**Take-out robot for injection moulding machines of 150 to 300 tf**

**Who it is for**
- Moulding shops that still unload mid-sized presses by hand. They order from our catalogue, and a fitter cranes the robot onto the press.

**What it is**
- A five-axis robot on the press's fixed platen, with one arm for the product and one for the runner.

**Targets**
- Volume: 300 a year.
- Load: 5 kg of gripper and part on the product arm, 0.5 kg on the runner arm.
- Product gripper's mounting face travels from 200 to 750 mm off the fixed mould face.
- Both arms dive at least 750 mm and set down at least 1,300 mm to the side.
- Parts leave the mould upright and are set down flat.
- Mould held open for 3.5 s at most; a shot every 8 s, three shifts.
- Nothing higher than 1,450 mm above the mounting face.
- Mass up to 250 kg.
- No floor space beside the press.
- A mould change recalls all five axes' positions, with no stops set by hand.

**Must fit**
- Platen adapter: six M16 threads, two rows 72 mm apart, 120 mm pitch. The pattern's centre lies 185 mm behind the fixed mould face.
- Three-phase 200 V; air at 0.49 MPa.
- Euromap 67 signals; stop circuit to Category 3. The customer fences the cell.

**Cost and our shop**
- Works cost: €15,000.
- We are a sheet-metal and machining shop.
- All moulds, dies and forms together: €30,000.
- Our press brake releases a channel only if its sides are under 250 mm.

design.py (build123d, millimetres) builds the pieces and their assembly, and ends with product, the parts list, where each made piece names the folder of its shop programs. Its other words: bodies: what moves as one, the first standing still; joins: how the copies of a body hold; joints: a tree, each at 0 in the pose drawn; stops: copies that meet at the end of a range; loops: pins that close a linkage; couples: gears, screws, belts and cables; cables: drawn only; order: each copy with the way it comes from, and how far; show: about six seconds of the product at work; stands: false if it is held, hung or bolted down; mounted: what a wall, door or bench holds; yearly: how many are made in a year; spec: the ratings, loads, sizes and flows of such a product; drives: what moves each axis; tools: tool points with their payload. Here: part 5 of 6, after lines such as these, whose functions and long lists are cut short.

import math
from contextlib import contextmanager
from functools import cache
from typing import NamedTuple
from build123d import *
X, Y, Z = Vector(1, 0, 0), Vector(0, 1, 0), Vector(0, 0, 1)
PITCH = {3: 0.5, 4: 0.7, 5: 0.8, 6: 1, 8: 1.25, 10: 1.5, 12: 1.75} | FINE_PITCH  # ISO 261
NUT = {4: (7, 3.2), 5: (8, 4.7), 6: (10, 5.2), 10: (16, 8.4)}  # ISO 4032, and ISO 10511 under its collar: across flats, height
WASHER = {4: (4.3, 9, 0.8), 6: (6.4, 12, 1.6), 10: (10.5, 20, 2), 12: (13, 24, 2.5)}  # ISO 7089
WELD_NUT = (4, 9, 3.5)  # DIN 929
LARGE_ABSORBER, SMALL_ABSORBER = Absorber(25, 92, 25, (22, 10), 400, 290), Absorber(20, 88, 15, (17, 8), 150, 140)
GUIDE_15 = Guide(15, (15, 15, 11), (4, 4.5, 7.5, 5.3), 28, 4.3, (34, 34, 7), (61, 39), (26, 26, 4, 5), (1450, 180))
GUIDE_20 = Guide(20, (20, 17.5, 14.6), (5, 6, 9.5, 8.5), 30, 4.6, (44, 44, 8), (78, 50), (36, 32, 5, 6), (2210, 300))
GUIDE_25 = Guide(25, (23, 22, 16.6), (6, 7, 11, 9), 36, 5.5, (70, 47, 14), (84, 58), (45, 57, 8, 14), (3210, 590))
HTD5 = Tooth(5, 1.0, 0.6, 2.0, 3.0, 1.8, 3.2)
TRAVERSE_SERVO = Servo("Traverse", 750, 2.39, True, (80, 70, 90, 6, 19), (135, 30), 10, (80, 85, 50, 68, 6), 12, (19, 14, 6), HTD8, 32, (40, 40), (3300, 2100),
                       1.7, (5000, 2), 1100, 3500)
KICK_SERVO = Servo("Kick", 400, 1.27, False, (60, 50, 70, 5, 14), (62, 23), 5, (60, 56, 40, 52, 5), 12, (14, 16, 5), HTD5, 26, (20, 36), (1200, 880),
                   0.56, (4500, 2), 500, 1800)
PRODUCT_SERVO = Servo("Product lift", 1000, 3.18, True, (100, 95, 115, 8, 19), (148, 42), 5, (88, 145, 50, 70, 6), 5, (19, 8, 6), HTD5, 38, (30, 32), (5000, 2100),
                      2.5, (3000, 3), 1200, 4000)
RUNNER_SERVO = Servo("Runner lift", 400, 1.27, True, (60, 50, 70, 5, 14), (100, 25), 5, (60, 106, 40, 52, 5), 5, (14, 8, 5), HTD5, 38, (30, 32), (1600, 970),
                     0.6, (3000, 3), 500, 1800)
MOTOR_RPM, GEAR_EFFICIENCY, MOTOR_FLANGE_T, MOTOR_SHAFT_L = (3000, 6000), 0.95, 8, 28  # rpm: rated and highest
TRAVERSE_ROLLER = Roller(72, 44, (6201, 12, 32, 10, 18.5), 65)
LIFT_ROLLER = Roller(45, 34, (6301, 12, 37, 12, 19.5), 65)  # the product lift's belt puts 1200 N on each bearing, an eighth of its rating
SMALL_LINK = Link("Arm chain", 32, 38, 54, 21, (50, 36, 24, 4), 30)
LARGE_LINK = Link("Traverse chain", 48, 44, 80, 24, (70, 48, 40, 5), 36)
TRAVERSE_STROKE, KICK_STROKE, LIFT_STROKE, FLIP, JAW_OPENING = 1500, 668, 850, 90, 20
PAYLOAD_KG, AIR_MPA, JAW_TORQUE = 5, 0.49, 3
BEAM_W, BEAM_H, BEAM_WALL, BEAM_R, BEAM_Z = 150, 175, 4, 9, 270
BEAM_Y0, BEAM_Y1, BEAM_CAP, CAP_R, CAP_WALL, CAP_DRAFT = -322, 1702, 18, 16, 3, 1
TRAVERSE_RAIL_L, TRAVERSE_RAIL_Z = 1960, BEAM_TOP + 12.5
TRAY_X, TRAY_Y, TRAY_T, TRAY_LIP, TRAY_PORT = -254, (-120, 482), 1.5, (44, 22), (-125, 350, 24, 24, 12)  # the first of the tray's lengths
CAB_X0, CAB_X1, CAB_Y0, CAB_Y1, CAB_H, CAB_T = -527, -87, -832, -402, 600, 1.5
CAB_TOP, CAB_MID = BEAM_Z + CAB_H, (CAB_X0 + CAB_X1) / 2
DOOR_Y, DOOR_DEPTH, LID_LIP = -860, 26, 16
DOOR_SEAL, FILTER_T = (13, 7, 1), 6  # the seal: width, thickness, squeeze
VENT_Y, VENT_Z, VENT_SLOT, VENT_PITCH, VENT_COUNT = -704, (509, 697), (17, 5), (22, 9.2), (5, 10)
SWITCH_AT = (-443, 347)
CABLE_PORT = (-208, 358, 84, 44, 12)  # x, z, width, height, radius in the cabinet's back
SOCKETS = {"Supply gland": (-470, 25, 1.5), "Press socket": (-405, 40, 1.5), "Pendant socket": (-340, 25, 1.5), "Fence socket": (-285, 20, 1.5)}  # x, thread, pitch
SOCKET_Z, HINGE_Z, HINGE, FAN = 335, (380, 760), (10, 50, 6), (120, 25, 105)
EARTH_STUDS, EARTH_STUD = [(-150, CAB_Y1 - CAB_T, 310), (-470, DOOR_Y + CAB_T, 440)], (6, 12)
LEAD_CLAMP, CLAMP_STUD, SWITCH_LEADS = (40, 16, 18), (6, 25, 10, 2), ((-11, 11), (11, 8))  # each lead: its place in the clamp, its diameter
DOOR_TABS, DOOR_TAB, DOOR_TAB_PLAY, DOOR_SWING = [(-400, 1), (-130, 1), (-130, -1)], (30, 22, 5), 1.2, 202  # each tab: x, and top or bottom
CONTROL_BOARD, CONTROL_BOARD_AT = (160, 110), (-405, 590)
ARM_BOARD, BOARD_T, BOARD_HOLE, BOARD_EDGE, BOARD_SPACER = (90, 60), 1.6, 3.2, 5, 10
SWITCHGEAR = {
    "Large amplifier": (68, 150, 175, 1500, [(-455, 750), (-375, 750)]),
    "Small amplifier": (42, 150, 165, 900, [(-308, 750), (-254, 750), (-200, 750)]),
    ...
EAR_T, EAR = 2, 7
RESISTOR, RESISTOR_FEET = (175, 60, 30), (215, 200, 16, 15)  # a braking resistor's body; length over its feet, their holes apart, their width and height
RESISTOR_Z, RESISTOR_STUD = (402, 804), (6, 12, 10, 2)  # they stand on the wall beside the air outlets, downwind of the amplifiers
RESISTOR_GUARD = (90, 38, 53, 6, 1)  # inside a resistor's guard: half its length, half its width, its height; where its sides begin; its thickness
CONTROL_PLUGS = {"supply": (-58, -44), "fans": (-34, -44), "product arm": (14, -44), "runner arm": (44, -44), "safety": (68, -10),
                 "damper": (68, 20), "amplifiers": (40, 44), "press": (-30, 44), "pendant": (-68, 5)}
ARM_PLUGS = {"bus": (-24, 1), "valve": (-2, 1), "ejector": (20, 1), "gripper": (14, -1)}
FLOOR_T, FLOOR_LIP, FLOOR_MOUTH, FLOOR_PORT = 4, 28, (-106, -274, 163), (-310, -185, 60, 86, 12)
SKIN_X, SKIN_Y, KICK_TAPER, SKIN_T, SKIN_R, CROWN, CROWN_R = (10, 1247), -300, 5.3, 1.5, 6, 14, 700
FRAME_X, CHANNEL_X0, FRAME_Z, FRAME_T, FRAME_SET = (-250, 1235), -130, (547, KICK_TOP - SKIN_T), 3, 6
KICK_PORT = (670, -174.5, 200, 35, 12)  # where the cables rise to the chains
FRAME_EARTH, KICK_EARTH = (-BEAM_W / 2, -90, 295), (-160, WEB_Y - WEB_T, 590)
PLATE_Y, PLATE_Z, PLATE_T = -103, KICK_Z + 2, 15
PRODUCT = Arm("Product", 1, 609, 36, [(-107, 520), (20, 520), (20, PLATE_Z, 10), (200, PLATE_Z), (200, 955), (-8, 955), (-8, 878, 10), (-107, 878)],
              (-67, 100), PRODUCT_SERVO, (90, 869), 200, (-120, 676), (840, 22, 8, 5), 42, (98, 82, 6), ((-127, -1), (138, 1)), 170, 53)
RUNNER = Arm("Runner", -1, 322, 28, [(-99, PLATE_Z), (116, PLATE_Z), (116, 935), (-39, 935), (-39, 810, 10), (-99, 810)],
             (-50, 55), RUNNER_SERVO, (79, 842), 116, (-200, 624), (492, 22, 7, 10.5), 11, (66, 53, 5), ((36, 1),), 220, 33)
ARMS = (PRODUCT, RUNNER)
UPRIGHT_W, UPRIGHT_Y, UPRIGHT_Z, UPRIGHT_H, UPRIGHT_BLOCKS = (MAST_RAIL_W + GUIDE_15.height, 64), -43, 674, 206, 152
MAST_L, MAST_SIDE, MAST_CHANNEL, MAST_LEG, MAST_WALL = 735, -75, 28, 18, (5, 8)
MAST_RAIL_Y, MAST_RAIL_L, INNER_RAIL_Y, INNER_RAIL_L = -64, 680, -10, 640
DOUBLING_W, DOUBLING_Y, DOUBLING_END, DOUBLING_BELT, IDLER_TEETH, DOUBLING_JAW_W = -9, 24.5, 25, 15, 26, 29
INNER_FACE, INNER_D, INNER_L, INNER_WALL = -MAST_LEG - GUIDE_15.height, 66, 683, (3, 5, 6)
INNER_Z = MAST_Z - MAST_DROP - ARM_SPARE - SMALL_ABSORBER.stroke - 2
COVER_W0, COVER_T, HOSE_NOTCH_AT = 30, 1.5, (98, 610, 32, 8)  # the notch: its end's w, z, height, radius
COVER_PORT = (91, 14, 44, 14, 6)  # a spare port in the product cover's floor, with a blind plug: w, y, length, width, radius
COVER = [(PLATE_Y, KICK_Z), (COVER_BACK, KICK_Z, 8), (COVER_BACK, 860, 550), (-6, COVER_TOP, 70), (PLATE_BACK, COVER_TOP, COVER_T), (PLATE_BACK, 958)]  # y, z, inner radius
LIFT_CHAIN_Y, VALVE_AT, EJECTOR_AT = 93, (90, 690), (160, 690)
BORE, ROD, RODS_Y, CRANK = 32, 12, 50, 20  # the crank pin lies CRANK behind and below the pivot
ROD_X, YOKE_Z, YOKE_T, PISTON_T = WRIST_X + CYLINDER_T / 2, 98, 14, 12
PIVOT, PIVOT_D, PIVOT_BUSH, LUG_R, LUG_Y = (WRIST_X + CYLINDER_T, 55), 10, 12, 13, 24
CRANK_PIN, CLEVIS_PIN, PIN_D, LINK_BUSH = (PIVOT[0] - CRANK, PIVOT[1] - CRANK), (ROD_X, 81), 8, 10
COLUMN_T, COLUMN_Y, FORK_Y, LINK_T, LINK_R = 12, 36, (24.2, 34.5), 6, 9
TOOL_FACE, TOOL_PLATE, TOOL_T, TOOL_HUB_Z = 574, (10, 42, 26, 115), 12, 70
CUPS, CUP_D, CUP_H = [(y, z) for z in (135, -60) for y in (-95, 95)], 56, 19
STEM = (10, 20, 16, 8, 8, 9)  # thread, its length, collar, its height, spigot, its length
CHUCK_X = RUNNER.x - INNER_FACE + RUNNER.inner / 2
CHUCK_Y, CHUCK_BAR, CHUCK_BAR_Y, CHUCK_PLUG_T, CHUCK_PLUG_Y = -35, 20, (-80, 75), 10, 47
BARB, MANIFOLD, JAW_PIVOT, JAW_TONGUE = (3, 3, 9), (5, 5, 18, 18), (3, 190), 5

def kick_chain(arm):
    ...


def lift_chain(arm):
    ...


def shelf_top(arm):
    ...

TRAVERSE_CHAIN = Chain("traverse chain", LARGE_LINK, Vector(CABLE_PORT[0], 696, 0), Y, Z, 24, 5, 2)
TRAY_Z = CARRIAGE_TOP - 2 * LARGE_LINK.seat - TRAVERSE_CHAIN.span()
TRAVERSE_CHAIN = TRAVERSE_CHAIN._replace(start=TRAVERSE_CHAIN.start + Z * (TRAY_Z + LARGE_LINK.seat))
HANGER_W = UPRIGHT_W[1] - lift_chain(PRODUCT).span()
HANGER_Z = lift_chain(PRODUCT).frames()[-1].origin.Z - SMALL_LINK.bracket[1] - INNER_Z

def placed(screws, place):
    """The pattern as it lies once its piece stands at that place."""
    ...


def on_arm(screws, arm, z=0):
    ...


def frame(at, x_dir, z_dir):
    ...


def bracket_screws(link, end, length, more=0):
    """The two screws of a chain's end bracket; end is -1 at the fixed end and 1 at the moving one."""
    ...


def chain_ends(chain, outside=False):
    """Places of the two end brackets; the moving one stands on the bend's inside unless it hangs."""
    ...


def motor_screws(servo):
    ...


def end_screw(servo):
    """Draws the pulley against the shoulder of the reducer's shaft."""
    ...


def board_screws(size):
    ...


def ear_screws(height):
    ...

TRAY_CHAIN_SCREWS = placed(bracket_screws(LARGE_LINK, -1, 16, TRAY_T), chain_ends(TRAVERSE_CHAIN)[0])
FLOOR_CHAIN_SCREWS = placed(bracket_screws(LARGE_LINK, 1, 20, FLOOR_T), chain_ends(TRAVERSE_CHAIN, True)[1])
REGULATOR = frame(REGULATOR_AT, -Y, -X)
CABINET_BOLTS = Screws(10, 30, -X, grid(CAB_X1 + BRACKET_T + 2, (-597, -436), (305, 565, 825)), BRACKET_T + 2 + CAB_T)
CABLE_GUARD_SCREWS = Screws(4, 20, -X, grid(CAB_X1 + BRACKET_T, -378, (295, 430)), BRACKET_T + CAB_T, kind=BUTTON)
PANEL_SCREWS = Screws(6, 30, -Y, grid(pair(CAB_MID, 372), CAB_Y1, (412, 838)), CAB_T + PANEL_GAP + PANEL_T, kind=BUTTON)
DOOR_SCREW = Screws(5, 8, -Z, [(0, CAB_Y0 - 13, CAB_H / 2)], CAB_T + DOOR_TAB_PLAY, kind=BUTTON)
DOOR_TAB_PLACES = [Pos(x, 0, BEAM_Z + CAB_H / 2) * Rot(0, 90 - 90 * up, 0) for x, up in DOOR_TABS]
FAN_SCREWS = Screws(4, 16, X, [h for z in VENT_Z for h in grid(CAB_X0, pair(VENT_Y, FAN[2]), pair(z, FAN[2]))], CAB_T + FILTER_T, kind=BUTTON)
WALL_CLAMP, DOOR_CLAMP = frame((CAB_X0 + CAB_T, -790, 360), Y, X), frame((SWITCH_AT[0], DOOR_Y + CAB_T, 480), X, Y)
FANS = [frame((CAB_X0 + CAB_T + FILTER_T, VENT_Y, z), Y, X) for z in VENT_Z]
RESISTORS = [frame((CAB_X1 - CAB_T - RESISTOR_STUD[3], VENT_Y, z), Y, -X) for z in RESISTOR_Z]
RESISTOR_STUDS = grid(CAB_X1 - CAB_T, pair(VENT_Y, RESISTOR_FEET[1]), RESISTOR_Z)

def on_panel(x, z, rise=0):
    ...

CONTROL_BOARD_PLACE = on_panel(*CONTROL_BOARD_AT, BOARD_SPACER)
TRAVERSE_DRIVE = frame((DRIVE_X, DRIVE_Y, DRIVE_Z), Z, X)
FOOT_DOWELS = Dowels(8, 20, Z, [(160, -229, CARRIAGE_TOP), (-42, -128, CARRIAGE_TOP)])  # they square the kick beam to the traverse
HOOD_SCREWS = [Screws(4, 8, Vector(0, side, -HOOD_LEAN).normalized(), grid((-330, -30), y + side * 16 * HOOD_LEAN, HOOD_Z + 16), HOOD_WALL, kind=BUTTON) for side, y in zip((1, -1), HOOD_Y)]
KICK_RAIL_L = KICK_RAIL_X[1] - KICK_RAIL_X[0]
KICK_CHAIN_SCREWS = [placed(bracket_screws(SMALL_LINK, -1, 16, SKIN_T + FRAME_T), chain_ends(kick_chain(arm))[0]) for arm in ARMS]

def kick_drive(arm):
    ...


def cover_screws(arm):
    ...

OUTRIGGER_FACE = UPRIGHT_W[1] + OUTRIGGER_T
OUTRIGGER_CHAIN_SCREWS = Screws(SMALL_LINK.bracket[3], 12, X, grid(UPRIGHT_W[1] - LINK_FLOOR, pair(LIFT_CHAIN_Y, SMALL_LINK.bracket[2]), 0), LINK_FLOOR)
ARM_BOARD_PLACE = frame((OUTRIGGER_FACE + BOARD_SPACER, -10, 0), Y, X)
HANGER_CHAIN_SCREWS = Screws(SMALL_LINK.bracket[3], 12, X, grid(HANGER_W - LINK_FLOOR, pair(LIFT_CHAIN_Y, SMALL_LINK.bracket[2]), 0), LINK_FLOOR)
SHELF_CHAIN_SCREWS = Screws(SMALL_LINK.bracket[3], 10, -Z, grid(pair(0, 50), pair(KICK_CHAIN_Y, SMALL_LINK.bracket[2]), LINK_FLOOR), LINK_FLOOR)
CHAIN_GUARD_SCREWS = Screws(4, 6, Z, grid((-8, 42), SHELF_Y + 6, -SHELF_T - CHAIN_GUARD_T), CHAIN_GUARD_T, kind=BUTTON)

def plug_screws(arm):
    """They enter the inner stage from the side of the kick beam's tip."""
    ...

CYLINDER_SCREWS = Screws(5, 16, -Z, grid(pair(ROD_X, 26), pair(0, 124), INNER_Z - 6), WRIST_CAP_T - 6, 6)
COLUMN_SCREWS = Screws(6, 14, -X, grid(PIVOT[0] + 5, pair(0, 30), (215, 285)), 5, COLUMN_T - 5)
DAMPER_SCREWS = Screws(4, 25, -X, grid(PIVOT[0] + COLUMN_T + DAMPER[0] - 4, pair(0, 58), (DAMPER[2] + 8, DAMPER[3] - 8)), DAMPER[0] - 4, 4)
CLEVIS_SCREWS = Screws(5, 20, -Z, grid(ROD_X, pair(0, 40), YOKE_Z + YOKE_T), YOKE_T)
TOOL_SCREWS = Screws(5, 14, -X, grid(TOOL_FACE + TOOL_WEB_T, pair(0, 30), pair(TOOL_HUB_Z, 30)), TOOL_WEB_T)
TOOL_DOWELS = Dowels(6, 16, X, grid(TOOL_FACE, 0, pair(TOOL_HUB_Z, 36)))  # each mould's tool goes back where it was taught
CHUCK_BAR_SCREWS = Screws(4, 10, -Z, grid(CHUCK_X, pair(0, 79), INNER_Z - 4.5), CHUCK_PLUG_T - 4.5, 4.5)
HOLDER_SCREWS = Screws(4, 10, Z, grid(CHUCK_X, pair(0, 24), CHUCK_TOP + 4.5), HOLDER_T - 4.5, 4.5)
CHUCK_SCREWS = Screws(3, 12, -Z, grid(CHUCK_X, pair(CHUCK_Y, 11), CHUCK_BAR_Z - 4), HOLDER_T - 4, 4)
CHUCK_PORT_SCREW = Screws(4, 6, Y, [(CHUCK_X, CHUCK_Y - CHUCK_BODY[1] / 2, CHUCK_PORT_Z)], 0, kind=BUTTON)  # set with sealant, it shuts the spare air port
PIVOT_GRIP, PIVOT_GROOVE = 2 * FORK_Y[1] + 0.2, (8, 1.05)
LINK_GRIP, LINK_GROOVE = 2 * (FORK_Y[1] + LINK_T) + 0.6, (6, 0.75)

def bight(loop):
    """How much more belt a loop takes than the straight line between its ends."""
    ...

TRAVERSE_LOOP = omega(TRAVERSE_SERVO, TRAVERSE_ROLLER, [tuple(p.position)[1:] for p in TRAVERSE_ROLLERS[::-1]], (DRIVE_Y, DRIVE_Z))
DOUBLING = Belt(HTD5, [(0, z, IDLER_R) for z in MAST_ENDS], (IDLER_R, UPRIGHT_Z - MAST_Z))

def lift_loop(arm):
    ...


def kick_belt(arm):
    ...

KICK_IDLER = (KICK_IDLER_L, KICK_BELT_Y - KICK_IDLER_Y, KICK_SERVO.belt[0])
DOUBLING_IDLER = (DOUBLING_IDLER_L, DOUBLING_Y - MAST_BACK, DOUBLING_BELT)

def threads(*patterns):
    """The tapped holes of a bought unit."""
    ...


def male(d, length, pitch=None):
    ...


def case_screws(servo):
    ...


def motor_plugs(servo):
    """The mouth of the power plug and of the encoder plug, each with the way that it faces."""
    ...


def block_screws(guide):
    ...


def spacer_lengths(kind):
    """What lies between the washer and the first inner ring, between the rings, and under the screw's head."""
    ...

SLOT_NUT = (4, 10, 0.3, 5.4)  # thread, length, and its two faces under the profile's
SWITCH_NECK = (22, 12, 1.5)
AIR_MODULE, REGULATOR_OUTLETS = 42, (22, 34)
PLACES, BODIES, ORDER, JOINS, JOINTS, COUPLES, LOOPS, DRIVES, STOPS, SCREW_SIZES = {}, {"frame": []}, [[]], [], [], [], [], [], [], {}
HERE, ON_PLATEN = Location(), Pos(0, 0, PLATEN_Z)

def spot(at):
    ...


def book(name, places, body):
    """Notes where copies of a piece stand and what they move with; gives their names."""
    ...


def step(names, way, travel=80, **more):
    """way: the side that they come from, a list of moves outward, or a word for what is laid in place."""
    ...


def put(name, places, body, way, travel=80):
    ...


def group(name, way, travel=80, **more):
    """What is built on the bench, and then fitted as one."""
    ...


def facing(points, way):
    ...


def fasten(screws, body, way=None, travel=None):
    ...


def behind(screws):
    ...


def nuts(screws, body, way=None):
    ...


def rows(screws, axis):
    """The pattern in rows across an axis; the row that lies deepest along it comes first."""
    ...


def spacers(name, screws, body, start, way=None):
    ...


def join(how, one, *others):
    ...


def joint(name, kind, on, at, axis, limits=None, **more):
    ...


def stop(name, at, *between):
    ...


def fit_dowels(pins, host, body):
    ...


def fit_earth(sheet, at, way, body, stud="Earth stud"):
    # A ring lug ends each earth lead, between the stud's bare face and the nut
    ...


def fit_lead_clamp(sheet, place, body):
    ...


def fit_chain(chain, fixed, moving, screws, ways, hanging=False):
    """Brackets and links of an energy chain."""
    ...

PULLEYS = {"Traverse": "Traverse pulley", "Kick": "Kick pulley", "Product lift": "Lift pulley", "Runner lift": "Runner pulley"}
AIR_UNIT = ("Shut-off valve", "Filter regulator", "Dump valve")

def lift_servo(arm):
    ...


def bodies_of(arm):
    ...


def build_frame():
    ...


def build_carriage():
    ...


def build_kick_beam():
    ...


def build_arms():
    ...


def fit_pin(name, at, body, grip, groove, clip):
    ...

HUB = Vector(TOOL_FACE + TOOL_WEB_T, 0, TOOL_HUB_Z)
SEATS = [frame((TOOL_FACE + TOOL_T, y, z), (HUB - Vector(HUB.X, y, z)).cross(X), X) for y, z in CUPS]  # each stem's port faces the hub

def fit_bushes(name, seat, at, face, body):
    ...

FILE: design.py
def build_wrist():
    stage, pivot = "product stage", (PIVOT[0], 0, PIVOT[1])
    with group("wrist", -Z):
        put("Wrist cap", HERE, stage, Z)
        cylinder = step(book("Flip cylinder", HERE, stage) + book("Flip cylinder rods", HERE, "wrist rods"), -Z)
        fasten(CYLINDER_SCREWS, stage)
        fit_bushes("Link bush", *put("Clevis", HERE, "wrist rods", -Z), CLEVIS_PIN, FORK_Y[1], "wrist rods")
        fasten(CLEVIS_SCREWS, "wrist rods")
        column, = put("Wrist column", HERE, stage, X)
        fasten(COLUMN_SCREWS, stage)
        fit_bushes("Pivot bush", column, PIVOT, LUG_Y, stage)
        put("Damper", HERE, stage, X)
        fasten(DAMPER_SCREWS, stage)
        bracket, = put("Tool bracket", HERE, "flip", X)
        fit_bushes("Link bush", bracket, CRANK_PIN, FORK_Y[1], "flip")
        fit_dowels(TOOL_DOWELS, bracket, "flip")
        fit_pin("Pivot pin", pivot, "flip", PIVOT_GRIP, PIVOT_GROOVE, "Clip 8")
        for side in (-1, 1):
            put("Wrist link", frame((CRANK_PIN[0], side * (FORK_Y[1] + 0.15), CRANK_PIN[1]), Z, Y * side), "wrist links", Y * side)
        for x, z in (CRANK_PIN, CLEVIS_PIN):
            fit_pin("Link pin", (x, 0, z), "wrist links", LINK_GRIP, LINK_GROOVE, "Clip 6")
    fasten(on_arm(plug_screws(PRODUCT), PRODUCT, INNER_Z), stage)
    with group("tool", X):
        put("Tool frame", HERE, "flip", X)
        stems = put("Cup stem", SEATS, "flip", X)
        put("Manifold", frame(HUB, Y, X), "flip", X)
        put("Thin nut M10", [seat * Pos(0, 0, -TOOL_T - 5) for seat in SEATS], "flip", -X)
        for seat in SEATS:
            put("Hose barb", seat * frame((0, STEM[2] / 2, STEM[3] / 2), Z, Y), "flip", Plane(seat).y_dir, 10)
        for stem, cup in zip(stems, put("Suction cup", [seat * Pos(0, 0, STEM[3]) for seat in SEATS], "flip", X)):
            join("press", stem, cup)  # the cup is stretched over the stem's head and grips its neck
    fasten(TOOL_SCREWS, "flip")
    joint("flip", "hinge", stage, pivot, Y, (0, FLIP))
    joint("wrist rods", "slide", stage, (ROD_X, 0, YOKE_Z), Z, (0, 2 * CRANK))
    joint("wrist links", "hinge", "wrist rods", (CLEVIS_PIN[0], 0, CLEVIS_PIN[1]), Y)
    LOOPS.append({"between": ["wrist links", "flip"], "at": spot((CRANK_PIN[0], 0, CRANK_PIN[1])), "axis": list(Y)})
    for at in (0, 2 * CRANK):
        stop("wrist rods", at, *cylinder)
    torque = round(AIR_MPA * math.pi / 2 * (BORE ** 2 - ROD ** 2) * CRANK / 1000, 1)
    DRIVES.append({"joint": "flip", "by": cylinder, "rated": torque, "peak": torque, "speed": 225})


def build_chuck():
    stage = "runner stage"
    with group("chuck", -Z):
        put("Chuck bar", HERE, stage, Z)
        for screws in (CHUCK_BAR_SCREWS, HOLDER_SCREWS):
            for row in rows(screws, 1):
                put("Slot nut", frame(behind(row)[0].position, X, row.way), stage, -Y, 140)
        put("Chuck plug", HERE, stage, Z)
        fasten(CHUCK_BAR_SCREWS, stage)
        with group("gripper", -Z):
            put("Chuck holder", HERE, stage, Z)
            chuck = step(book("Chuck", HERE, stage) + book("Chuck jaw", HERE, "jaw"), -Z)
            fasten(CHUCK_SCREWS, stage)
            fasten(CHUCK_PORT_SCREW, stage)
        fasten(HOLDER_SCREWS, stage)
    fasten(on_arm(plug_screws(RUNNER), RUNNER, INNER_Z), stage)
    joint("jaw", "hinge", stage, (CHUCK_X, CHUCK_Y + JAW_PIVOT[0], JAW_PIVOT[1]), X, (0, JAW_OPENING))
    DRIVES.append({"joint": "jaw", "by": chuck, "rated": JAW_TORQUE, "peak": JAW_TORQUE, "speed": 200})


def build_chains_and_covers():
    fit_chain(TRAVERSE_CHAIN, "frame", "traverse", (TRAY_CHAIN_SCREWS, FLOOR_CHAIN_SCREWS), (Z, -Z), True)
    nuts(TRAY_CHAIN_SCREWS, "frame")
    nuts(FLOOR_CHAIN_SCREWS, "traverse")
    for arm, screws in zip(ARMS, KICK_CHAIN_SCREWS):
        (kick, _, stage), out = bodies_of(arm), X * arm.hand
        fit_chain(kick_chain(arm), "traverse", kick, (screws, placed(bracket_screws(SMALL_LINK, 1, SHELF_CHAIN_SCREWS.length), chain_ends(kick_chain(arm))[1])), (-Y, Z))
        fit_chain(lift_chain(arm), kick, stage, (on_arm(OUTRIGGER_CHAIN_SCREWS, arm, UPRIGHT_Z), on_arm(HANGER_CHAIN_SCREWS, arm, INNER_Z + HANGER_Z)), (Y, Y))
        with group(f"{arm.name.lower()} cover", out, 200):
            cover, = put(f"{arm.name} cover", Pos(arm.x, 0, 0), kick, Z)
            join("weld", cover, *put("Cover side", Pos(arm.x + arm.hand * (arm.cover + COVER_T / 2), 0, 0), kick, out))
            join("glue", cover, *put("Cover grommet", frame((arm.x + arm.hand * COVER_W0, COVER[1][0], HOSE_NOTCH_AT[1]), out, -Y), kick, -out))
            if arm is PRODUCT:
                put("Cover plug", Pos(arm.x + COVER_PORT[0], COVER_PORT[1], COVER[0][1]), kick, -Z)
        fasten(on_arm(cover_screws(arm), arm), kick)
    shelf = Pos(RUNNER.x - RUNNER.shelf, 0, shelf_top(RUNNER))
    put("Chain guard", shelf, "runner kick", -Y)
    fasten(placed(CHAIN_GUARD_SCREWS, shelf), "runner kick")
    put("Hood", HERE, "traverse", Z, 350)
    for screws in HOOD_SCREWS:
        fasten(screws, "traverse")


def build_cabinet():
    hinges = [Pos(CAB_X0 - HINGE[0] / 2, (CAB_Y0 + DOOR_Y + DOOR_DEPTH) / 2, z) for z in HINGE_Z]
    with group("cabinet", -X):
        right, = put("Cabinet right", HERE, "frame", Z)
        left, = put("Cabinet left", HERE, "frame", -X)
        bottom, = put("Cabinet floor", Pos(CAB_MID, 0, BEAM_Z), "frame", -Z)
        top, = put("Cabinet lid", Pos(CAB_MID, 0, CAB_TOP) * Rot(0, 180, 0), "frame", Z)
        join("weld", left, right, bottom, top)
        join("weld", right, bottom, top)
        for (_, up), tab in zip(DOOR_TABS, put("Door tab", DOOR_TAB_PLACES, "frame", -Y)):
            join("weld", top if up > 0 else bottom, tab)
        join("weld", left, *put("Hinge pin half", hinges, "frame", -X))
        fit_earth(right, EARTH_STUDS[0], -Y, "frame", "Cabinet earth stud")
        fit_lead_clamp(left, WALL_CLAMP, "frame")
        for stud in put("Resistor stud", facing(RESISTOR_STUDS, -X), "frame", -X):
            join("weld", stud, right)
        put("Cabinet grommet", frame((CABLE_PORT[0], CAB_Y1, CABLE_PORT[1]), X, -Y), "frame", -Y)
        for name, (x, thread, _) in SOCKETS.items():
            put(name, frame((x, CAB_Y1, SOCKET_Z), X, Y), "frame", Y)
            put(f"Lock nut M{thread}", frame((x, CAB_Y1 - CAB_T, SOCKET_Z), X, -Y), "frame", -Y, 480)
    put("Washer M10", facing([Vector(h) - X * 2 for h in CABINET_BOLTS.heads], X), "frame", X)
    fasten(CABINET_BOLTS, "frame")
    for row in rows(CABINET_BOLTS, 1):
        nuts(row, "frame", [X * -25, Y * -480])
    put("Cable guard", HERE, "frame", -X)
    fasten(CABLE_GUARD_SCREWS, "frame")
    nuts(CABLE_GUARD_SCREWS, "frame")
    fasten(PANEL_SCREWS, "frame")
    spacers("Panel spacer", PANEL_SCREWS, "frame", CAB_T, -Y)
    with group("panel", -Y, 480):
        put("Cabinet panel", HERE, "frame", -Y)
        for name, (_, high, deep, _, places) in SWITCHGEAR.items():
            put(name, [on_panel(*at) for at in places], "frame", -Y)
            fasten(ear_screws(high)._replace(way=Y, heads=[h for at in places for h in placed(ear_screws(high), on_panel(*at)).heads]), "frame")
        screws = placed(board_screws(CONTROL_BOARD), CONTROL_BOARD_PLACE)
        spacers("Board spacer", screws, "frame", BOARD_T)
        put("Control board", CONTROL_BOARD_PLACE, "frame", -Y)
        fasten(screws, "frame")
    nuts(PANEL_SCREWS, "frame")
    put("Fan filter", [fan * Pos(0, 0, -FILTER_T) for fan in FANS], "frame", [X * 20, Y * -220])
    put("Fan", FANS, "frame", [X * 20, Y * -220])
    join("glue", right, *put("Outlet filter", [frame((CAB_X1 - CAB_T, VENT_Y, z), Y, -X) for z in VENT_Z], "frame", [X * -20, Y * -220]))
    fasten(FAN_SCREWS, "frame")
    put("Braking resistor", RESISTORS, "frame", [X * -20, Y * -280])
    put("Resistor guard", RESISTORS, "frame", [X * -60, Y * -280])
    put(f"Nut M{RESISTOR_STUD[0]}", [stud * Pos(0, 0, RESISTOR_STUD[3] + EAR_T + RESISTOR_GUARD[-1]) for stud in facing(RESISTOR_STUDS, -X)], "frame", [X * -60, Y * -280])
    switch = frame((SWITCH_AT[0], DOOR_Y, SWITCH_AT[1]), X, -Y)
    with group("door", [Z * 20, X * -120], turn={"at": spot(hinges[0].position), "axis": list(-Z), "angle": 90}):
        door, = put("Cabinet door", HERE, "door", -Y)
        join("weld", door, *put("Hinge socket half", hinges, "door", -X))
        join("glue", door, *put("Door seal", HERE, "door", Y))
        fit_earth(door, EARTH_STUDS[1], Y, "door", "Cabinet earth stud")
        fit_lead_clamp(door, DOOR_CLAMP, "door")
        held = step(book("Main switch plate", switch, "door") + book("Main switch handle", switch, "main switch"), -Y)
        put("Main switch body", switch, "door", Y)
    undone = {f"door screw {k + 1}": 360 * (DOOR_SCREW.length + 1) / PITCH[DOOR_SCREW.d] for k in range(len(DOOR_TABS))}
    for (name, turns), screw in zip(undone.items(), [placed(DOOR_SCREW, place) for place in DOOR_TAB_PLACES]):
        fasten(screw, name)
        joint(name, "screw", "frame", screw.heads[0], -screw.way, (0, turns), pitch=PITCH[screw.d], comes_out=True)
    joint("door", "hinge", "frame", hinges[0].position, -Z, (0, DOOR_SWING), after=undone)  # once open it also lifts off its pins
    stop("door", DOOR_SWING, door, left)
    joint("main switch", "hinge", "door", switch.position, -Y, (0, 90), holds_by=held)


build_frame()
build_carriage()
build_kick_beam()
build_arms()
build_chuck()
build_wrist()
build_chains_and_covers()
build_cabinet()


# ================================================================ the pieces

NAVY, BLUE, WHITE, GREY, BLACK = "#1f2050 paint", "#96a5d8 paint", "#eceef0 paint", "#8b8f96 paint", "black plastic"
S235, DC01, ALLOY, SHEET_ALLOY, EXTRUDED = "mild steel S235", "steel DC01", "aluminium 6061-T6", "aluminium 5052-H32", "aluminium 6063-T6"
MADE = {
    (S235, NAVY): "Base foot, Base front, Base back, Base bulkhead, Base strut, Beam tube, Jack lug, Lifting boss, Stop post",
    (S235, "bare steel"): "Rail pad",
    (ALLOY, BLUE): "Cabinet bracket, Door tab",
    (S235, GREY): "Kick channel, Kick web, Kick foot, Kick bar, Kick stop, Tip plate",
    (DC01, NAVY): "Chain tray, Cable guard",
    (SHEET_ALLOY, NAVY): "Hood floor",
    (DC01, WHITE): "Cheek cover",
    ("galvanised steel DX51D", "zinc steel"): "Zone dog, Stage dog, Resistor guard",
    ("alloy steel 42CrMo4", "blackened steel"): "Pivot pin, Link pin",
    (S235, "zinc steel"): "Wrist link, Idler slide, Stage catch",
    (SHEET_ALLOY, BLUE): "Kick skin, Product cover, Runner cover, Cover side, Chain guard, Cabinet right, Cabinet left, Cabinet lid, Cabinet door",
    (SHEET_ALLOY, "aluminium"): "Belt guard, Chain fence, Chain shelf, Pulley guard, Mast foot, Cabinet panel",
    (EXTRUDED, "aluminium"): "Product mast, Runner mast, Product stage, Runner stage, Chuck bar",
    (ALLOY, "aluminium"): "Belt anchor, Belt clamp, Carriage plate, Striker, Cheek, Drive bracket, Traverse roller, Motor plate, Motor post, Guard post, Kick clamp, Kick jaw, "
                          "Product plate, Runner plate, Upright, Lift roller, Outrigger, Fixed clamp, Moving clamp, Doubling jaw, Lift anchor, Lift clamp, Chain hanger, "
                          "Wrist cap, Wrist column, Clevis, Tool bracket, Tool frame, Cup stem, Chuck plug, Product drive seat, Runner drive seat, Buffer block, Lift stop, Mast striker, "
                          "Rail stop, Chuck holder",
    ("ABS", "#1f2050 plastic"): "Beam cap",
    ("ABS", "#96a5d8 plastic"): "Hood, Tip cap",
    ("FR4", "green plastic"): "Control board, Arm board",
}
PIECES = {name: {"folder": name.lower().replace(" ", "_"), "material": material, "finish": finish} for (material, finish), names in MADE.items() for name in names.split(", ")}
PIECES["Cabinet floor"] = PIECES["Cabinet lid"] | {"finish": NAVY}
PIECES["Cup stem"]["threads"] = male(*STEM[:2])


def buy(name, what, material=None, finish=None, grams=None, **more):
    given = {"material": material, "finish": finish, "grams": grams and round(grams, 1)}
    PIECES[name] = {"bought": what, **{key: value for key, value in given.items() if value}, **more}


def buy_all():
    for name, (kind, d, length) in SCREW_SIZES.items():
        buy(name, f"{kind} M{d}x{length}", finish="zinc steel")
    for pins in (FOOT_DOWELS, TOOL_DOWELS):
        buy(f"Dowel {pins.d}x{pins.length}", f"ISO2338 {pins.d}x{pins.length}")
    for d in NUT:
        buy(f"Nyloc nut M{d}", f"ISO10511 M{d}")
    for d in WASHER:
        buy(f"Washer M{d}", f"ISO7089 M{d}")
    for d in (6, 10):
        buy(f"Thin nut M{d}", f"ISO4035 M{d}")
    buy("Nut M6", "ISO4032 M6")
    buy("Weld nut", "weld nut DIN 929 M4", S235, GREY, threads=[{**male(WELD_NUT[0], -WELD_NUT[2])[0], "male": False}])
    buy("Slot nut", "slot nut M4 for slot 6", "steel", "zinc steel", threads=[{**male(SLOT_NUT[0], -SLOT_NUT[3])[0], "male": False, "from": [0, 0, SLOT_NUT[2]]}])
    buy("End washer", "extra large washer ISO 7094 for M6", "steel", "zinc steel")
    buy("Idler washer", "heavy hardened washer DIN 6340 for M8", "steel", "blackened steel")
    buy("Clip 6", "DIN6799 6")
    buy("Clip 8", "DIN6799 8")
    buy("Board spacer", "aluminium round spacer M3 x 10, plain, outside 6", "aluminium", "aluminium")
    buy("Panel spacer", "aluminium round spacer M6 x 15, plain, outside 12", "aluminium", "aluminium")
    buy("Pivot bush", "sintered bronze bush 10 x 12 x 15", "sintered bronze", "bronze")
    buy("Link bush", "sintered bronze bush 8 x 10 x 10", "sintered bronze", "bronze")
    for kind in (TRAVERSE_ROLLER, LIFT_ROLLER):
        number, bore = kind.bearing[:2]
        for part in ("inner", "outer"):
            buy(f"Bearing {number} {part} ring", f"BEARING {number}")
        for which, long in spacer_lengths(kind).items():
            buy(f"{which} {number if which == 'Sleeve' else bore}", f"hardened bearing spacer, bore {bore}, {long:g} long", "steel", "blackened steel")
    for title, guide, length in (("Traverse", GUIDE_25, TRAVERSE_RAIL_L), ("Kick", GUIDE_20, KICK_RAIL_L), ("Mast", GUIDE_15, MAST_RAIL_L), ("Stage", GUIDE_15, INNER_RAIL_L)):
        what = f"profile rail and carriage {guide.size}, sealed, {length} long"
        buy(f"{title} rail", what, "bearing steel", "bare steel", guide.grams[0] * length / 1000)
        buy(f"{title} block", what, "bearing steel", "bare steel", guide.grams[1], threads=threads(block_screws(guide)))
    for servo in (TRAVERSE_SERVO, KICK_SERVO, PRODUCT_SERVO, RUNNER_SERVO):
        motor = f"AC servo motor 200 V {servo.watts} W, {servo.torque} N m, {MOTOR_RPM[0]} rpm, {MOTOR_RPM[1]} at most, rotor {servo.rotor} kg cm2, absolute encoder{', 24 V brake' * servo.brake}"
        reducer = f"planetary reducer {servo.ratio}:1, size {servo.case[0]}, for a {servo.flange[0]} flange, taper roller output bearings for {servo.radial} N at {servo.belt[1]} mm"
        buy(f"{servo.name} motor", motor, "aluminium", "black paint", 0.8 * servo.grams[0])
        buy(f"{servo.name} rotor", motor, "steel", "bare steel", 0.2 * servo.grams[0])
        buy(f"{servo.name} reducer", reducer, "aluminium", "aluminium", servo.grams[1], threads=threads(case_screws(servo), motor_screws(servo)))
        buy(f"{servo.name} reducer input", reducer, "steel", "bare steel")
        buy(f"{servo.name} reducer output", reducer, "steel", "bare steel", threads=threads(end_screw(servo)))
        buy(PULLEYS[servo.name], f"timing pulley HTD {servo.tooth.pitch}M, {servo.teeth} teeth, {servo.belt[0]} mm belt, bore {servo.shaft[0]} with keyway", "aluminium", "aluminium")
    for title, (_, _, belt), sleeve in (("Kick idler", KICK_IDLER, "plain"), ("Doubling idler", DOUBLING_IDLER, "eccentric")):
        what = f"toothed idler HTD 5M, {IDLER_TEETH} teeth, {belt} mm belt, with ball bearings and {sleeve} sleeve"
        buy(title, what, "aluminium", "aluminium")
        buy(f"{title} hub", what, "steel", "bare steel")
    traverse_belt = f"8M, 40 wide, open, {BEAM_Y1 - BEAM_Y0 + bight(TRAVERSE_LOOP):.0f} long"
    belts = {"Traverse belt": traverse_belt, "Traverse belt loop": traverse_belt, "Doubling belt": f"5M, {DOUBLING_BELT} wide, {DOUBLING.length:.0f} long"}
    belts["Lift belt"] = "5M, 30 wide, open, cut to " + " and ".join(f"{(MAST_L - HTD5.pitch + bight(lift_loop(arm))) // HTD5.pitch * HTD5.pitch:.0f}" for arm in ARMS)  # whole teeth
    for arm in ARMS:
        belts |= {f"{arm.name} belt loop": belts["Lift belt"], f"{arm.name} kick belt": f"5M, {KICK_SERVO.belt[0]} wide, {kick_belt(arm).length:.0f} long"}
    for name, what in belts.items():
        buy(name, f"carbon-cord timing belt HTD {what}", "rubber", "black rubber", flexible=True)
    for name, size, kg in (("Buffer", LARGE_ABSORBER, 150), ("Arm buffer", SMALL_ABSORBER, 40), ("Lift buffer", SMALL_ABSORBER, 70)):
        what = f"hydraulic shock absorber M{size.thread}x{PITCH[size.thread]}, stroke {size.stroke}, {size.joules} J in an emergency stop, damped for {kg} kg"
        buy(name, what, "steel", "blackened steel", size.grams, threads=male(size.thread, -size.body))
    for link in (SMALL_LINK, LARGE_LINK):
        for part in ("link", "fixed end", "moving end"):
            buy(f"{link.name} {part}", f"closed energy chain {link.width} x {link.height}, pitch {link.pitch}, with end brackets and their tie combs", "PA6-GF30", BLACK)
    for name, what in SWITCHGEAR_RATINGS.items():
        buy(name, what, "PC-ABS", "#55585e plastic", SWITCHGEAR[name][3])
    buy("Braking resistor", "aluminium-housed braking resistor 40 ohm 300 W on feet, with thermostat and glass-sleeved lead", "aluminium", "aluminium", 600)
    buy("Fan", "axial fan 120 x 120 x 25, 24 V 4 W, 135 m3/h", "PBT-GF30", BLACK, 170, threads=threads(placed(FAN_SCREWS._replace(heads=FAN_SCREWS.heads[:4]), FANS[0].inverse())))
    buy("Fan filter", "fan filter 120, frame with a washable G3 mat", "PA6", BLACK, 35)
    buy("Outlet filter", "outlet filter 120, self-adhesive frame with a washable G3 mat that slides out", "PA6", BLACK, 40)
    buy("Door seal", f"self-adhesive EPDM sealing strip {DOOR_SEAL[0]} x {DOOR_SEAL[1]}", "rubber EPDM", "black rubber")
    what = "main switch 3-pole 400 V 25 A, lockable, for a 22 mm hole"
    buy("Main switch plate", what, "PA6", BLACK, 60, threads=male(*SWITCH_NECK))
    buy("Main switch handle", what, "PA6", "#2c2c30 plastic", 25)
    buy("Main switch body", what, "PA6", BLACK, 180, threads=[{**male(*SWITCH_NECK)[0], "male": False, "from": [0, 0, -CAB_T]}])
    for half in ("pin", "socket"):
        buy(f"Hinge {half} half", f"{half} half of an aluminium weld-on bullet hinge 10 x 50 with a stainless pin", "aluminium", BLUE)
    for (name, (_, d, pitch)), what in zip(SOCKETS.items(), ("cable gland", "round socket for the Euromap 67 lead, 50 contacts,", "pendant socket, 17 contacts,", "socket for the fence's gate switch, 8 contacts,")):
        buy(name, f"{what} M{d}x{pitch}", "brass", "nickel", threads=male(d, 10, pitch))
        buy(f"Lock nut M{d}", f"gland lock nut M{d}x{pitch}", "brass", "nickel", threads=[{**male(d, -4, pitch)[0], "male": False}])
    for name, t in (("Cover", COVER_T), ("Tray", TRAY_T), ("Floor", FLOOR_T), ("Kick", SKIN_T + FRAME_T)):
        buy(f"{name} grommet", f"adhesive-lined edge grommet for {t} mm sheet, cut to length", "rubber EPDM", "black rubber")
    buy("Cabinet grommet", "split cable entry IP54 with a rubber insert that grips each lead", "rubber EPDM", "black rubber")
    buy("Cover plug", f"oblong blind grommet {COVER_PORT[2]} x {COVER_PORT[3]}", "rubber EPDM", "black rubber")
    what = "air service unit G1/4, 1 MPa: lockable shut-off valve, filter regulator with gauge and pressure switch, two-channel monitored dump valve 24 V 2 W with soft start"
    for name, grams in zip(AIR_UNIT, (160, 380, 420)):
        buy(name, what, "aluminium", "aluminium", grams)
    buy("Flip valve", "5/3 solenoid valve 24 V 1 W with pilot check valves and flow controls, on a sub-base with a second supply port", "aluminium", "aluminium", 120)
    buy("Chuck valve", "3/2 double solenoid valve 24 V 1 W, detented, with a check valve in its inlet", "aluminium", "aluminium", 85)
    buy("Ejector", "vacuum ejector 24 V 2 W with check valve, release valve and vacuum sensor", "aluminium", "aluminium", 95)
    buy("Sensor", "inductive safety sensor 24 V with two tested outputs, 4 mm on steel", "PBT-GF30", BLACK, 4)
    what = f"twin-rod air cylinder, bore {BORE}, stroke {2 * CRANK}, with stroke adjusters, elbow fittings and two reed switches"
    buy("Flip cylinder", what, "aluminium", "aluminium", 1150, threads=threads(CYLINDER_SCREWS, COLUMN_SCREWS))
    buy("Flip cylinder rods", what, "steel", "chrome", 380)
    buy("Damper", "electromagnetic vibration damper 24 V 30 W with accelerometer", "aluminium", "aluminium", 650)
    buy("Suction cup", f"flat vacuum cup {CUP_D} mm, silicone", "silicone", "white plastic")
    buy("Hose barb", "barb fitting M3 for 4 mm tube", "brass", "nickel", threads=male(*BARB[:2]))
    buy("Manifold", "push-in manifold, one port for 6 mm tube and four for 4 mm, with an M5 stud", "aluminium", "aluminium", threads=male(*MANIFOLD[:2]))
    for name, what, material, finish in (("Earth stud", "weld-on earth stud", S235, "brass"), ("Cabinet earth stud", "aluminium weld-on earth stud", "aluminium", "aluminium")):
        buy(name, f"{what} M6 with contact face", material, finish, threads=[{**male(EARTH_STUD[0], -EARTH_STUD[1])[0], "from": [0, 0, 2]}])
    for name, (d, long, _, high) in (("Clamp stud", CLAMP_STUD), ("Resistor stud", RESISTOR_STUD)):
        buy(name, f"aluminium weld stud ISO 13918 M{d}x{long}, with its weld collar", "aluminium", "aluminium", threads=[{**male(d, -long)[0], "from": [0, 0, high]}])
    buy("Lead clamp", "twin cable clamp in two halves, for leads of 8 and 11 mm", "PA6", BLACK)
    what = f"slim runner chuck with tandem air cylinder and wedge, bore 12, stroke 16, {JAW_TORQUE} N m at {AIR_MPA} MPa, spring opened, with cross-toothed jaws and grip sensor"
    buy("Chuck", what, "aluminium", "black paint", 110, threads=threads(CHUCK_SCREWS, CHUCK_PORT_SCREW))
    buy("Chuck jaw", what, "steel", "blackened steel", 45)


SWITCHGEAR_RATINGS = {
    "Large amplifier": "servo amplifier 200 V 1 kW, 6 A, 18 A peak, with DC link terminals, dynamic brake and safe torque off",
    "Small amplifier": "servo amplifier 200 V 400 W, 2.8 A, 8.4 A peak, with DC link terminals, dynamic brake and safe torque off",
    "Power supply": "power supply 200 V to 24 V 10 A",
    "Safety unit": "safety controller 24 V, Category 3, with speed monitoring and delayed outputs",
    "Safety relay": "safety output module 24 V, force-guided, with three two-channel potential-free contacts",
    "Damper amplifier": "linear amplifier 24 V 2 A",
    "Breaker": "circuit breaker 3-pole 16 A",
    "Line filter": "line filter 3-phase 250 V 16 A",
    "Contactor": "contactor 3-pole 18 A, coil 24 V",
    "Terminal block": "terminal block 12-way 24 A with earth bar",
}
buy_all()


# ================================================================ cables and hoses

CABLES = []
LEAD, SIGNAL, HOSE, EARTH, PLUS = "black rubber", "#3a3c42 plastic", "#dfe3e8 plastic", "#7fae2c plastic", "#c0281e plastic"


def cable(d, finish, *marks):
    """Marks are corners (body, point), which are rounded, or points of passage (body, point, direction)."""
    points, through = [Vector(mark[1]) for mark in marks], []
    square = [len(mark) == 2 and 0 < k < len(marks) - 1 for k, mark in enumerate(marks)]
    for k, ((body, _, *way), at) in enumerate(zip(marks, points)):
        if not square[k]:
            through.append((body, at, way[0] if way else (points[k or 1] - points[max(k - 1, 0)]).normalized()))
            continue
        come, go = at - points[k - 1], points[k + 1] - at
        room = min(come.length / (1 + square[k - 1]), go.length / (1 + square[k + 1])) - 0.5
        setback = min(max(6 * d * math.tan(math.radians(come.get_angle(go)) / 2), 3 * d), room)
        through += [(body, at - come.normalized() * setback, come.normalized()), (body, at + go.normalized() * setback, go.normalized())]
    CABLES.append({"d": d, "finish": finish, "through": [[body, spot(at), [round(v, 4) for v in way]] for body, at, way in through]})


def on(body, *points):
    return [(body, at) for at in points]


def through_chain(chain, fixed, moving, across, inward):
    """The way through an energy chain: so far to one side of its middle, and so far toward the inside of its bend."""
    frames, side = chain.frames(), Vector(*map(abs, chain.way.cross(chain.rise))) * across
    bodies = [fixed, fixed] + [f"{chain.name} {k}" for k in range(2, chain.links + 1)] + [moving]
    along = [-chain.link.bracket[0]] + [chain.link.pitch / 2] * chain.links + [chain.link.bracket[0]]
    return [(body, f.origin + f.x_dir * x + f.z_dir * inward + side, f.x_dir) for body, f, x in zip(bodies, frames[:1] + frames, along)]


def terminal(name, copy=0, end=-1, across=0):
    _, high, deep, _, places = SWITCHGEAR[name]
    return (on_panel(*places[copy]) * Pos(across, end * (high / 2 - 11), deep)).position


def earth_bar(way):
    return terminal("Terminal block", 0, -1, 7 * way - 4)


def control_plug(name):
    return (CONTROL_BOARD_PLACE * Pos(*CONTROL_PLUGS[name], BOARD_T)).position


def plugs(servo, place):
    return [((place * Pos(at)).position, Plane(place).from_local_coords(way) - place.position) for at, way in motor_plugs(servo)]

def wire_cabinet():
    def link(d, a, b, out, finish=SIGNAL):
        cable(d, finish, *on("frame", a, (a.X, out, a.Z), (b.X, out, b.Z), b))

    def socket(name):
        return Vector(SOCKETS[name][0], CAB_Y1 - 10, SOCKET_Z)

    def over_hinge(x, d):
        """Through the clamp on the wall, over a slack bow that lets the door swing, and through the door's clamp into the main switch."""
        wall, door = ((place * Pos(x, 0, LEAD_CLAMP[2] / 2)).position for place in (WALL_CLAMP, DOOR_CLAMP))
        bow = Vector(-485, -812 + x, 570 - x)
        return [("frame", wall + Z * 60, Z), ("door", bow, (Vector(door.X, door.Y) - Vector(wall.X, wall.Y)).normalized()),
                ("door", door + Z * 8, -Z), ("door", door - Z * 8, -Z), ("door", (door.X, DOOR_Y + 42, SWITCH_AT[1] + 32), -Z)]
    gland, breaker = socket("Supply gland"), terminal("Breaker")
    for (x, d), start in zip(SWITCH_LEADS, ([gland + Y * 36, gland - Y * 140], [breaker, breaker - Y * 80])):
        way = over_hinge(x, d)
        foot = Vector(way[0][1].X, way[0][1].Y, 290 + 0.6 * x)
        cable(d, LEAD, *on("frame", *start, foot + Y * 130, foot), *way)
    link(4, gland - Y * 60, earth_bar(0), -530, EARTH)
    link(8, terminal("Breaker", 0, 1), terminal("Line filter", 0, 1), -550, LEAD)
    link(8, terminal("Line filter"), terminal("Contactor", 0, -1), -550, LEAD)
    link(8, terminal("Contactor", 0, 1, -8), terminal("Contactor", 1, 1, 8), -555, LEAD)
    link(8, terminal("Contactor", 1), terminal("Terminal block", 0, -1, -22), -555, LEAD)
    link(6, terminal("Line filter", 0, -1, -16), terminal("Power supply", 0, -1, -14), -580, LEAD)
    for k, amplifier in enumerate(AMPLIFIERS.values()):
        link(6, terminal("Terminal block", 0, 1, 11 * k - 22), terminal(*amplifier, 1, -10), -626 - 7 * k, LEAD)
    row = list(AMPLIFIERS.values())
    for a, b in zip(row, row[1:]):  # the bus, the safe torque off loop and 24 V run from amplifier to amplifier
        link(5, terminal(*a, 1, 12), terminal(*b, 1, 2), -617)
    link(4, terminal("Power supply", 0, 1, -14), terminal(*row[0], 1, 22), -690)
    link(4, control_plug("amplifiers"), terminal(*row[0], 1, 2), -668)
    link(4, terminal("Safety unit", 0, 1, 10), terminal(*row[-1], 1, 12), -674)
    for a, b in zip(row, row[1:]):  # the common DC link
        link(6, terminal(*a), terminal(*b), -622, LEAD)
    for amplifier, place in zip(row, RESISTORS[::-1]):  # each resistor's heat-proof lead leaves its front end
        link(6, terminal(*amplifier, 1, 28), (place * Pos(-RESISTOR[0] / 2, -RESISTOR[1] / 3, RESISTOR_FEET[2] + RESISTOR[2] / 2)).position, -826, LEAD)
    link(4, terminal(*row[-1], 1, -16), terminal("Safety unit", 0, 1, 2), -708)  # the encoders' speeds
    link(4, terminal("Safety unit", 0, 1, 17), terminal("Safety relay", 0, 1, -3), -548)
    link(3, control_plug("safety") + Z * 8, terminal("Safety relay", 0, 1, 4), -582)
    link(4, terminal("Power supply", 0, -1, 14), control_plug("supply"), -560)
    link(4, terminal("Power supply", 0, 1, 14), terminal("Safety unit", 0, 1, -10), -556)
    link(4, terminal("Power supply", 0, 1), terminal("Damper amplifier", 0, 1, 6), -564)
    link(4, control_plug("safety"), terminal("Safety unit", 0, -1, -12), -570)
    link(4, control_plug("damper"), terminal("Damper amplifier", 0, 1, -6), -576)
    for k in range(2):
        link(3, terminal("Safety unit", 0, -1, 12 * k), terminal("Contactor", k, 1, 10 - 20 * k), -588 - 5 * k)
    link(8, socket("Press socket") + Z * 6, control_plug("press"), -700)
    link(6, socket("Press socket") + Vector(-7, 0, -6), terminal("Safety unit", 0, -1, 6), -706)
    link(6, socket("Press socket") + Vector(7, 0, -6), terminal("Safety relay"), -712)
    link(5, socket("Fence socket"), terminal("Safety unit", 0, -1, -17), -722)
    link(7, socket("Pendant socket"), control_plug("pendant"), -716)
    for k, fan in enumerate(FANS):
        for pole, finish in enumerate((PLUS, LEAD)):
            plug, lead = control_plug("fans") + X * (5 * k + 2.5 * pole - 3.75), fan.position + Vector(FAN[1] / 2 + 2.5 * pole, FAN[0] / 2, 0)
            cable(1.6, finish, *on("frame", plug, plug - Y * (50 + 5 * k + 2.5 * pole), (lead.X, plug.Y - 80, plug.Z + 40 * k), lead + Y * 30, lead))
    shell, door = (Vector(at) + way * EARTH_STUD[1] for at, way in zip(EARTH_STUDS, (-Y, Y)))
    link(4, earth_bar(4), shell, -493, EARTH)
    cable(4, EARTH, *on("frame", earth_bar(1), earth_bar(1) - Y * 320), *on("door", door + Y * 50, door))
    x, z = CABLE_PORT[0] + 36, CABLE_PORT[1]
    stud = Vector(FRAME_EARTH) - X * EARTH_STUD[1]
    cable(4, EARTH, *on("frame", earth_bar(3), (earth_bar(3).X, -560, earth_bar(3).Z), (x, -560, z - 11), (x, -220, z - 11), stud - X * 60, stud))
    for across, rise, d, tail in ((-6, -3, SENSOR_D, [(305, 0, 57), (18, 0, 57)]), (17, 5, 4, [(305, 80, 45), (-AIR_MODULE - 10, 80, 36), (-AIR_MODULE - 10, 50, 36)])):  # the pressure switch, and the dump valve
        safety, out = terminal("Safety unit", 0, -1, across), -610 - rise
        cable(d, SIGNAL, *on("frame", safety, (safety.X, out, safety.Z), (x, out, z + rise), (x, -200, z + rise), *[(REGULATOR * Pos(*at)).position for at in tail]))


def trunk(source, column, layer):
    """From the cabinet or the regulator along the tray and through the traverse chain."""
    chain = through_chain(TRAVERSE_CHAIN, "frame", "traverse", 8.3 * (column - 3.5), layer)
    x, y, z = chain[0][1]
    low = TRAY_Z + 8 + layer * 0.7
    if source.Z < TRAY_Z:
        port = Vector(source.X - 25, TRAY_PORT[1], TRAY_Z)
        start = [source, (source.X, port.Y - 45, source.Z), port - Z * 45, port + Z * (32 + layer), (x, port.Y + 130, z + 8)]
    else:
        out = -730 - 3.5 * column - 2 * layer
        start = [source, (source.X, out, source.Z), (x, out, z), (x, TRAY_Y[0] - 130, z), (x, TRAY_Y[0], low), (x, y - 160, low)]
    return on("frame", *start, (x, y - 50, z)) + chain


def into_hood(way, column, layer, height):
    """From the chain's moving end up through the hood's floor."""
    x, _, z = way[-1][1]
    up = Vector(FLOOR_PORT[0] - layer, FLOOR_PORT[1] - 8.3 * (column - 3.5), z)
    return way + on("traverse", (x, up.Y, z - 14), up - Z * 14, (up.X, up.Y, height))


def along_kick(arm, across, inward):
    """Through the kick beam and the arm's kick chain."""
    chain = through_chain(kick_chain(arm), "traverse", bodies_of(arm)[0], across, inward)
    height, (_, y, z) = 690 + 12 * arm.hand - inward, chain[0][1]
    x = KICK_PORT[0] + arm.hand * (62 - inward)
    return on("traverse", (-150, y - 20, height), (300, y, height), (x, y, height), (x, y, z)) + chain


def to_arm(arm, source, column, layer, across, inward):
    way = along_kick(arm, across, inward)
    return into_hood(trunk(source, column, layer), column, layer, way[0][1][2]) + way


def at_arm(arm, body, *points):
    return [(body, (arm.x + arm.hand * w, y, z)) for w, y, z in points]


def behind_plate(arm, way, w, y):
    """From the kick chain over the plate's top edge, and down beside the mast."""
    (x, y0, z), top = way[-1][1], max(corner[1] for corner in arm.plate) + 12
    turn = arm.hand * (x - arm.x) - 30
    return way + at_arm(arm, bodies_of(arm)[0], (turn, y0, z), (w, PLATE_Y - 18, top), (w, y, top), (w, y, UPRIGHT_Z + UPRIGHT_H / 2 + 22))


def down_stage(arm, w, z, across):
    """Out of the arm's cover, through the lift chain and down the inner stage's back."""
    kick, _, stage = bodies_of(arm)
    chain = through_chain(lift_chain(arm), kick, stage, across, 0)
    foot, y, back = UPRIGHT_W[1] - SMALL_LINK.seat, LIFT_CHAIN_Y + across, INNER_FACE - 16 - across * 0.8
    return (at_arm(arm, kick, (w, y, z), (foot, y, z)) + chain
            + at_arm(arm, stage, (HANGER_W - SMALL_LINK.seat, y, INNER_Z + HANGER_Z - 50), (back, INNER_D / 2 + 4, INNER_Z + HANGER_Z - 150), (back, INNER_D / 2 + 4, INNER_Z + 80)))


def arm_plug(arm, name):
    """A plug at the upper or the lower edge of an arm's board, as (w, y, z)."""
    along, edge = ARM_PLUGS[name]
    return OUTRIGGER_FACE + BOARD_SPACER + BOARD_T + 3, ARM_BOARD_PLACE.position.Y + along, UPRIGHT_Z + arm.hand * edge * (ARM_BOARD[1] / 2 - 3)


AMPLIFIERS = {"product lift": ("Large amplifier", 0), "traverse": ("Large amplifier", 1), "runner lift": ("Small amplifier", 0), "runner kick": ("Small amplifier", 1), "product kick": ("Small amplifier", 2)}
POWER_D, ENCODER_D, BUS_D, AIR_D, TUBE_D, SENSOR_D = 7, 5, 5, 6, 4, 3


def wire_motors():
    """Power leads lie in the chain's outer layer, encoder leads in its inner one."""
    for k, (d, finish, layer) in enumerate(((POWER_D, LEAD, -6), (ENCODER_D, SIGNAL, 6))):
        def source(axis):
            return terminal(*AMPLIFIERS[axis], -1, 16 * k - 8)
        at, _ = plugs(TRAVERSE_SERVO, TRAVERSE_DRIVE)[k]
        way = into_hood(trunk(source("traverse"), 2, layer), 2, layer, 740)
        cable(d, finish, *way, *on("traverse", (way[-1][1][0], at.Y, 740), (at.X, at.Y, 740), at))
        for column, arm in enumerate(ARMS[::-1]):
            kick, lift, _ = bodies_of(arm)
            at, _ = plugs(KICK_SERVO, kick_drive(arm))[k]
            way = into_hood(trunk(source(kick), column, layer), column, layer, at.Z)
            cable(d, finish, *way, *on("traverse", (way[-1][1][0], at.Y, at.Z), at))
            at, _ = plugs(arm.servo, lift_servo(arm))[k]
            way = to_arm(arm, source(lift), 3 + column, layer, -8, 8 * k - 3)
            (x, y, z) = way[-1][1]
            turn = [(arm.x - 24 - 8 * k, y, z), (arm.x - 24 - 8 * k, y - 20, at.Z), (at.X, at.Y + 36, at.Z)] if arm is PRODUCT else [(x + 36, y, z), (x + 36, at.Y, at.Z)]
            cable(d, finish, *way, *on(kick, *turn, at))
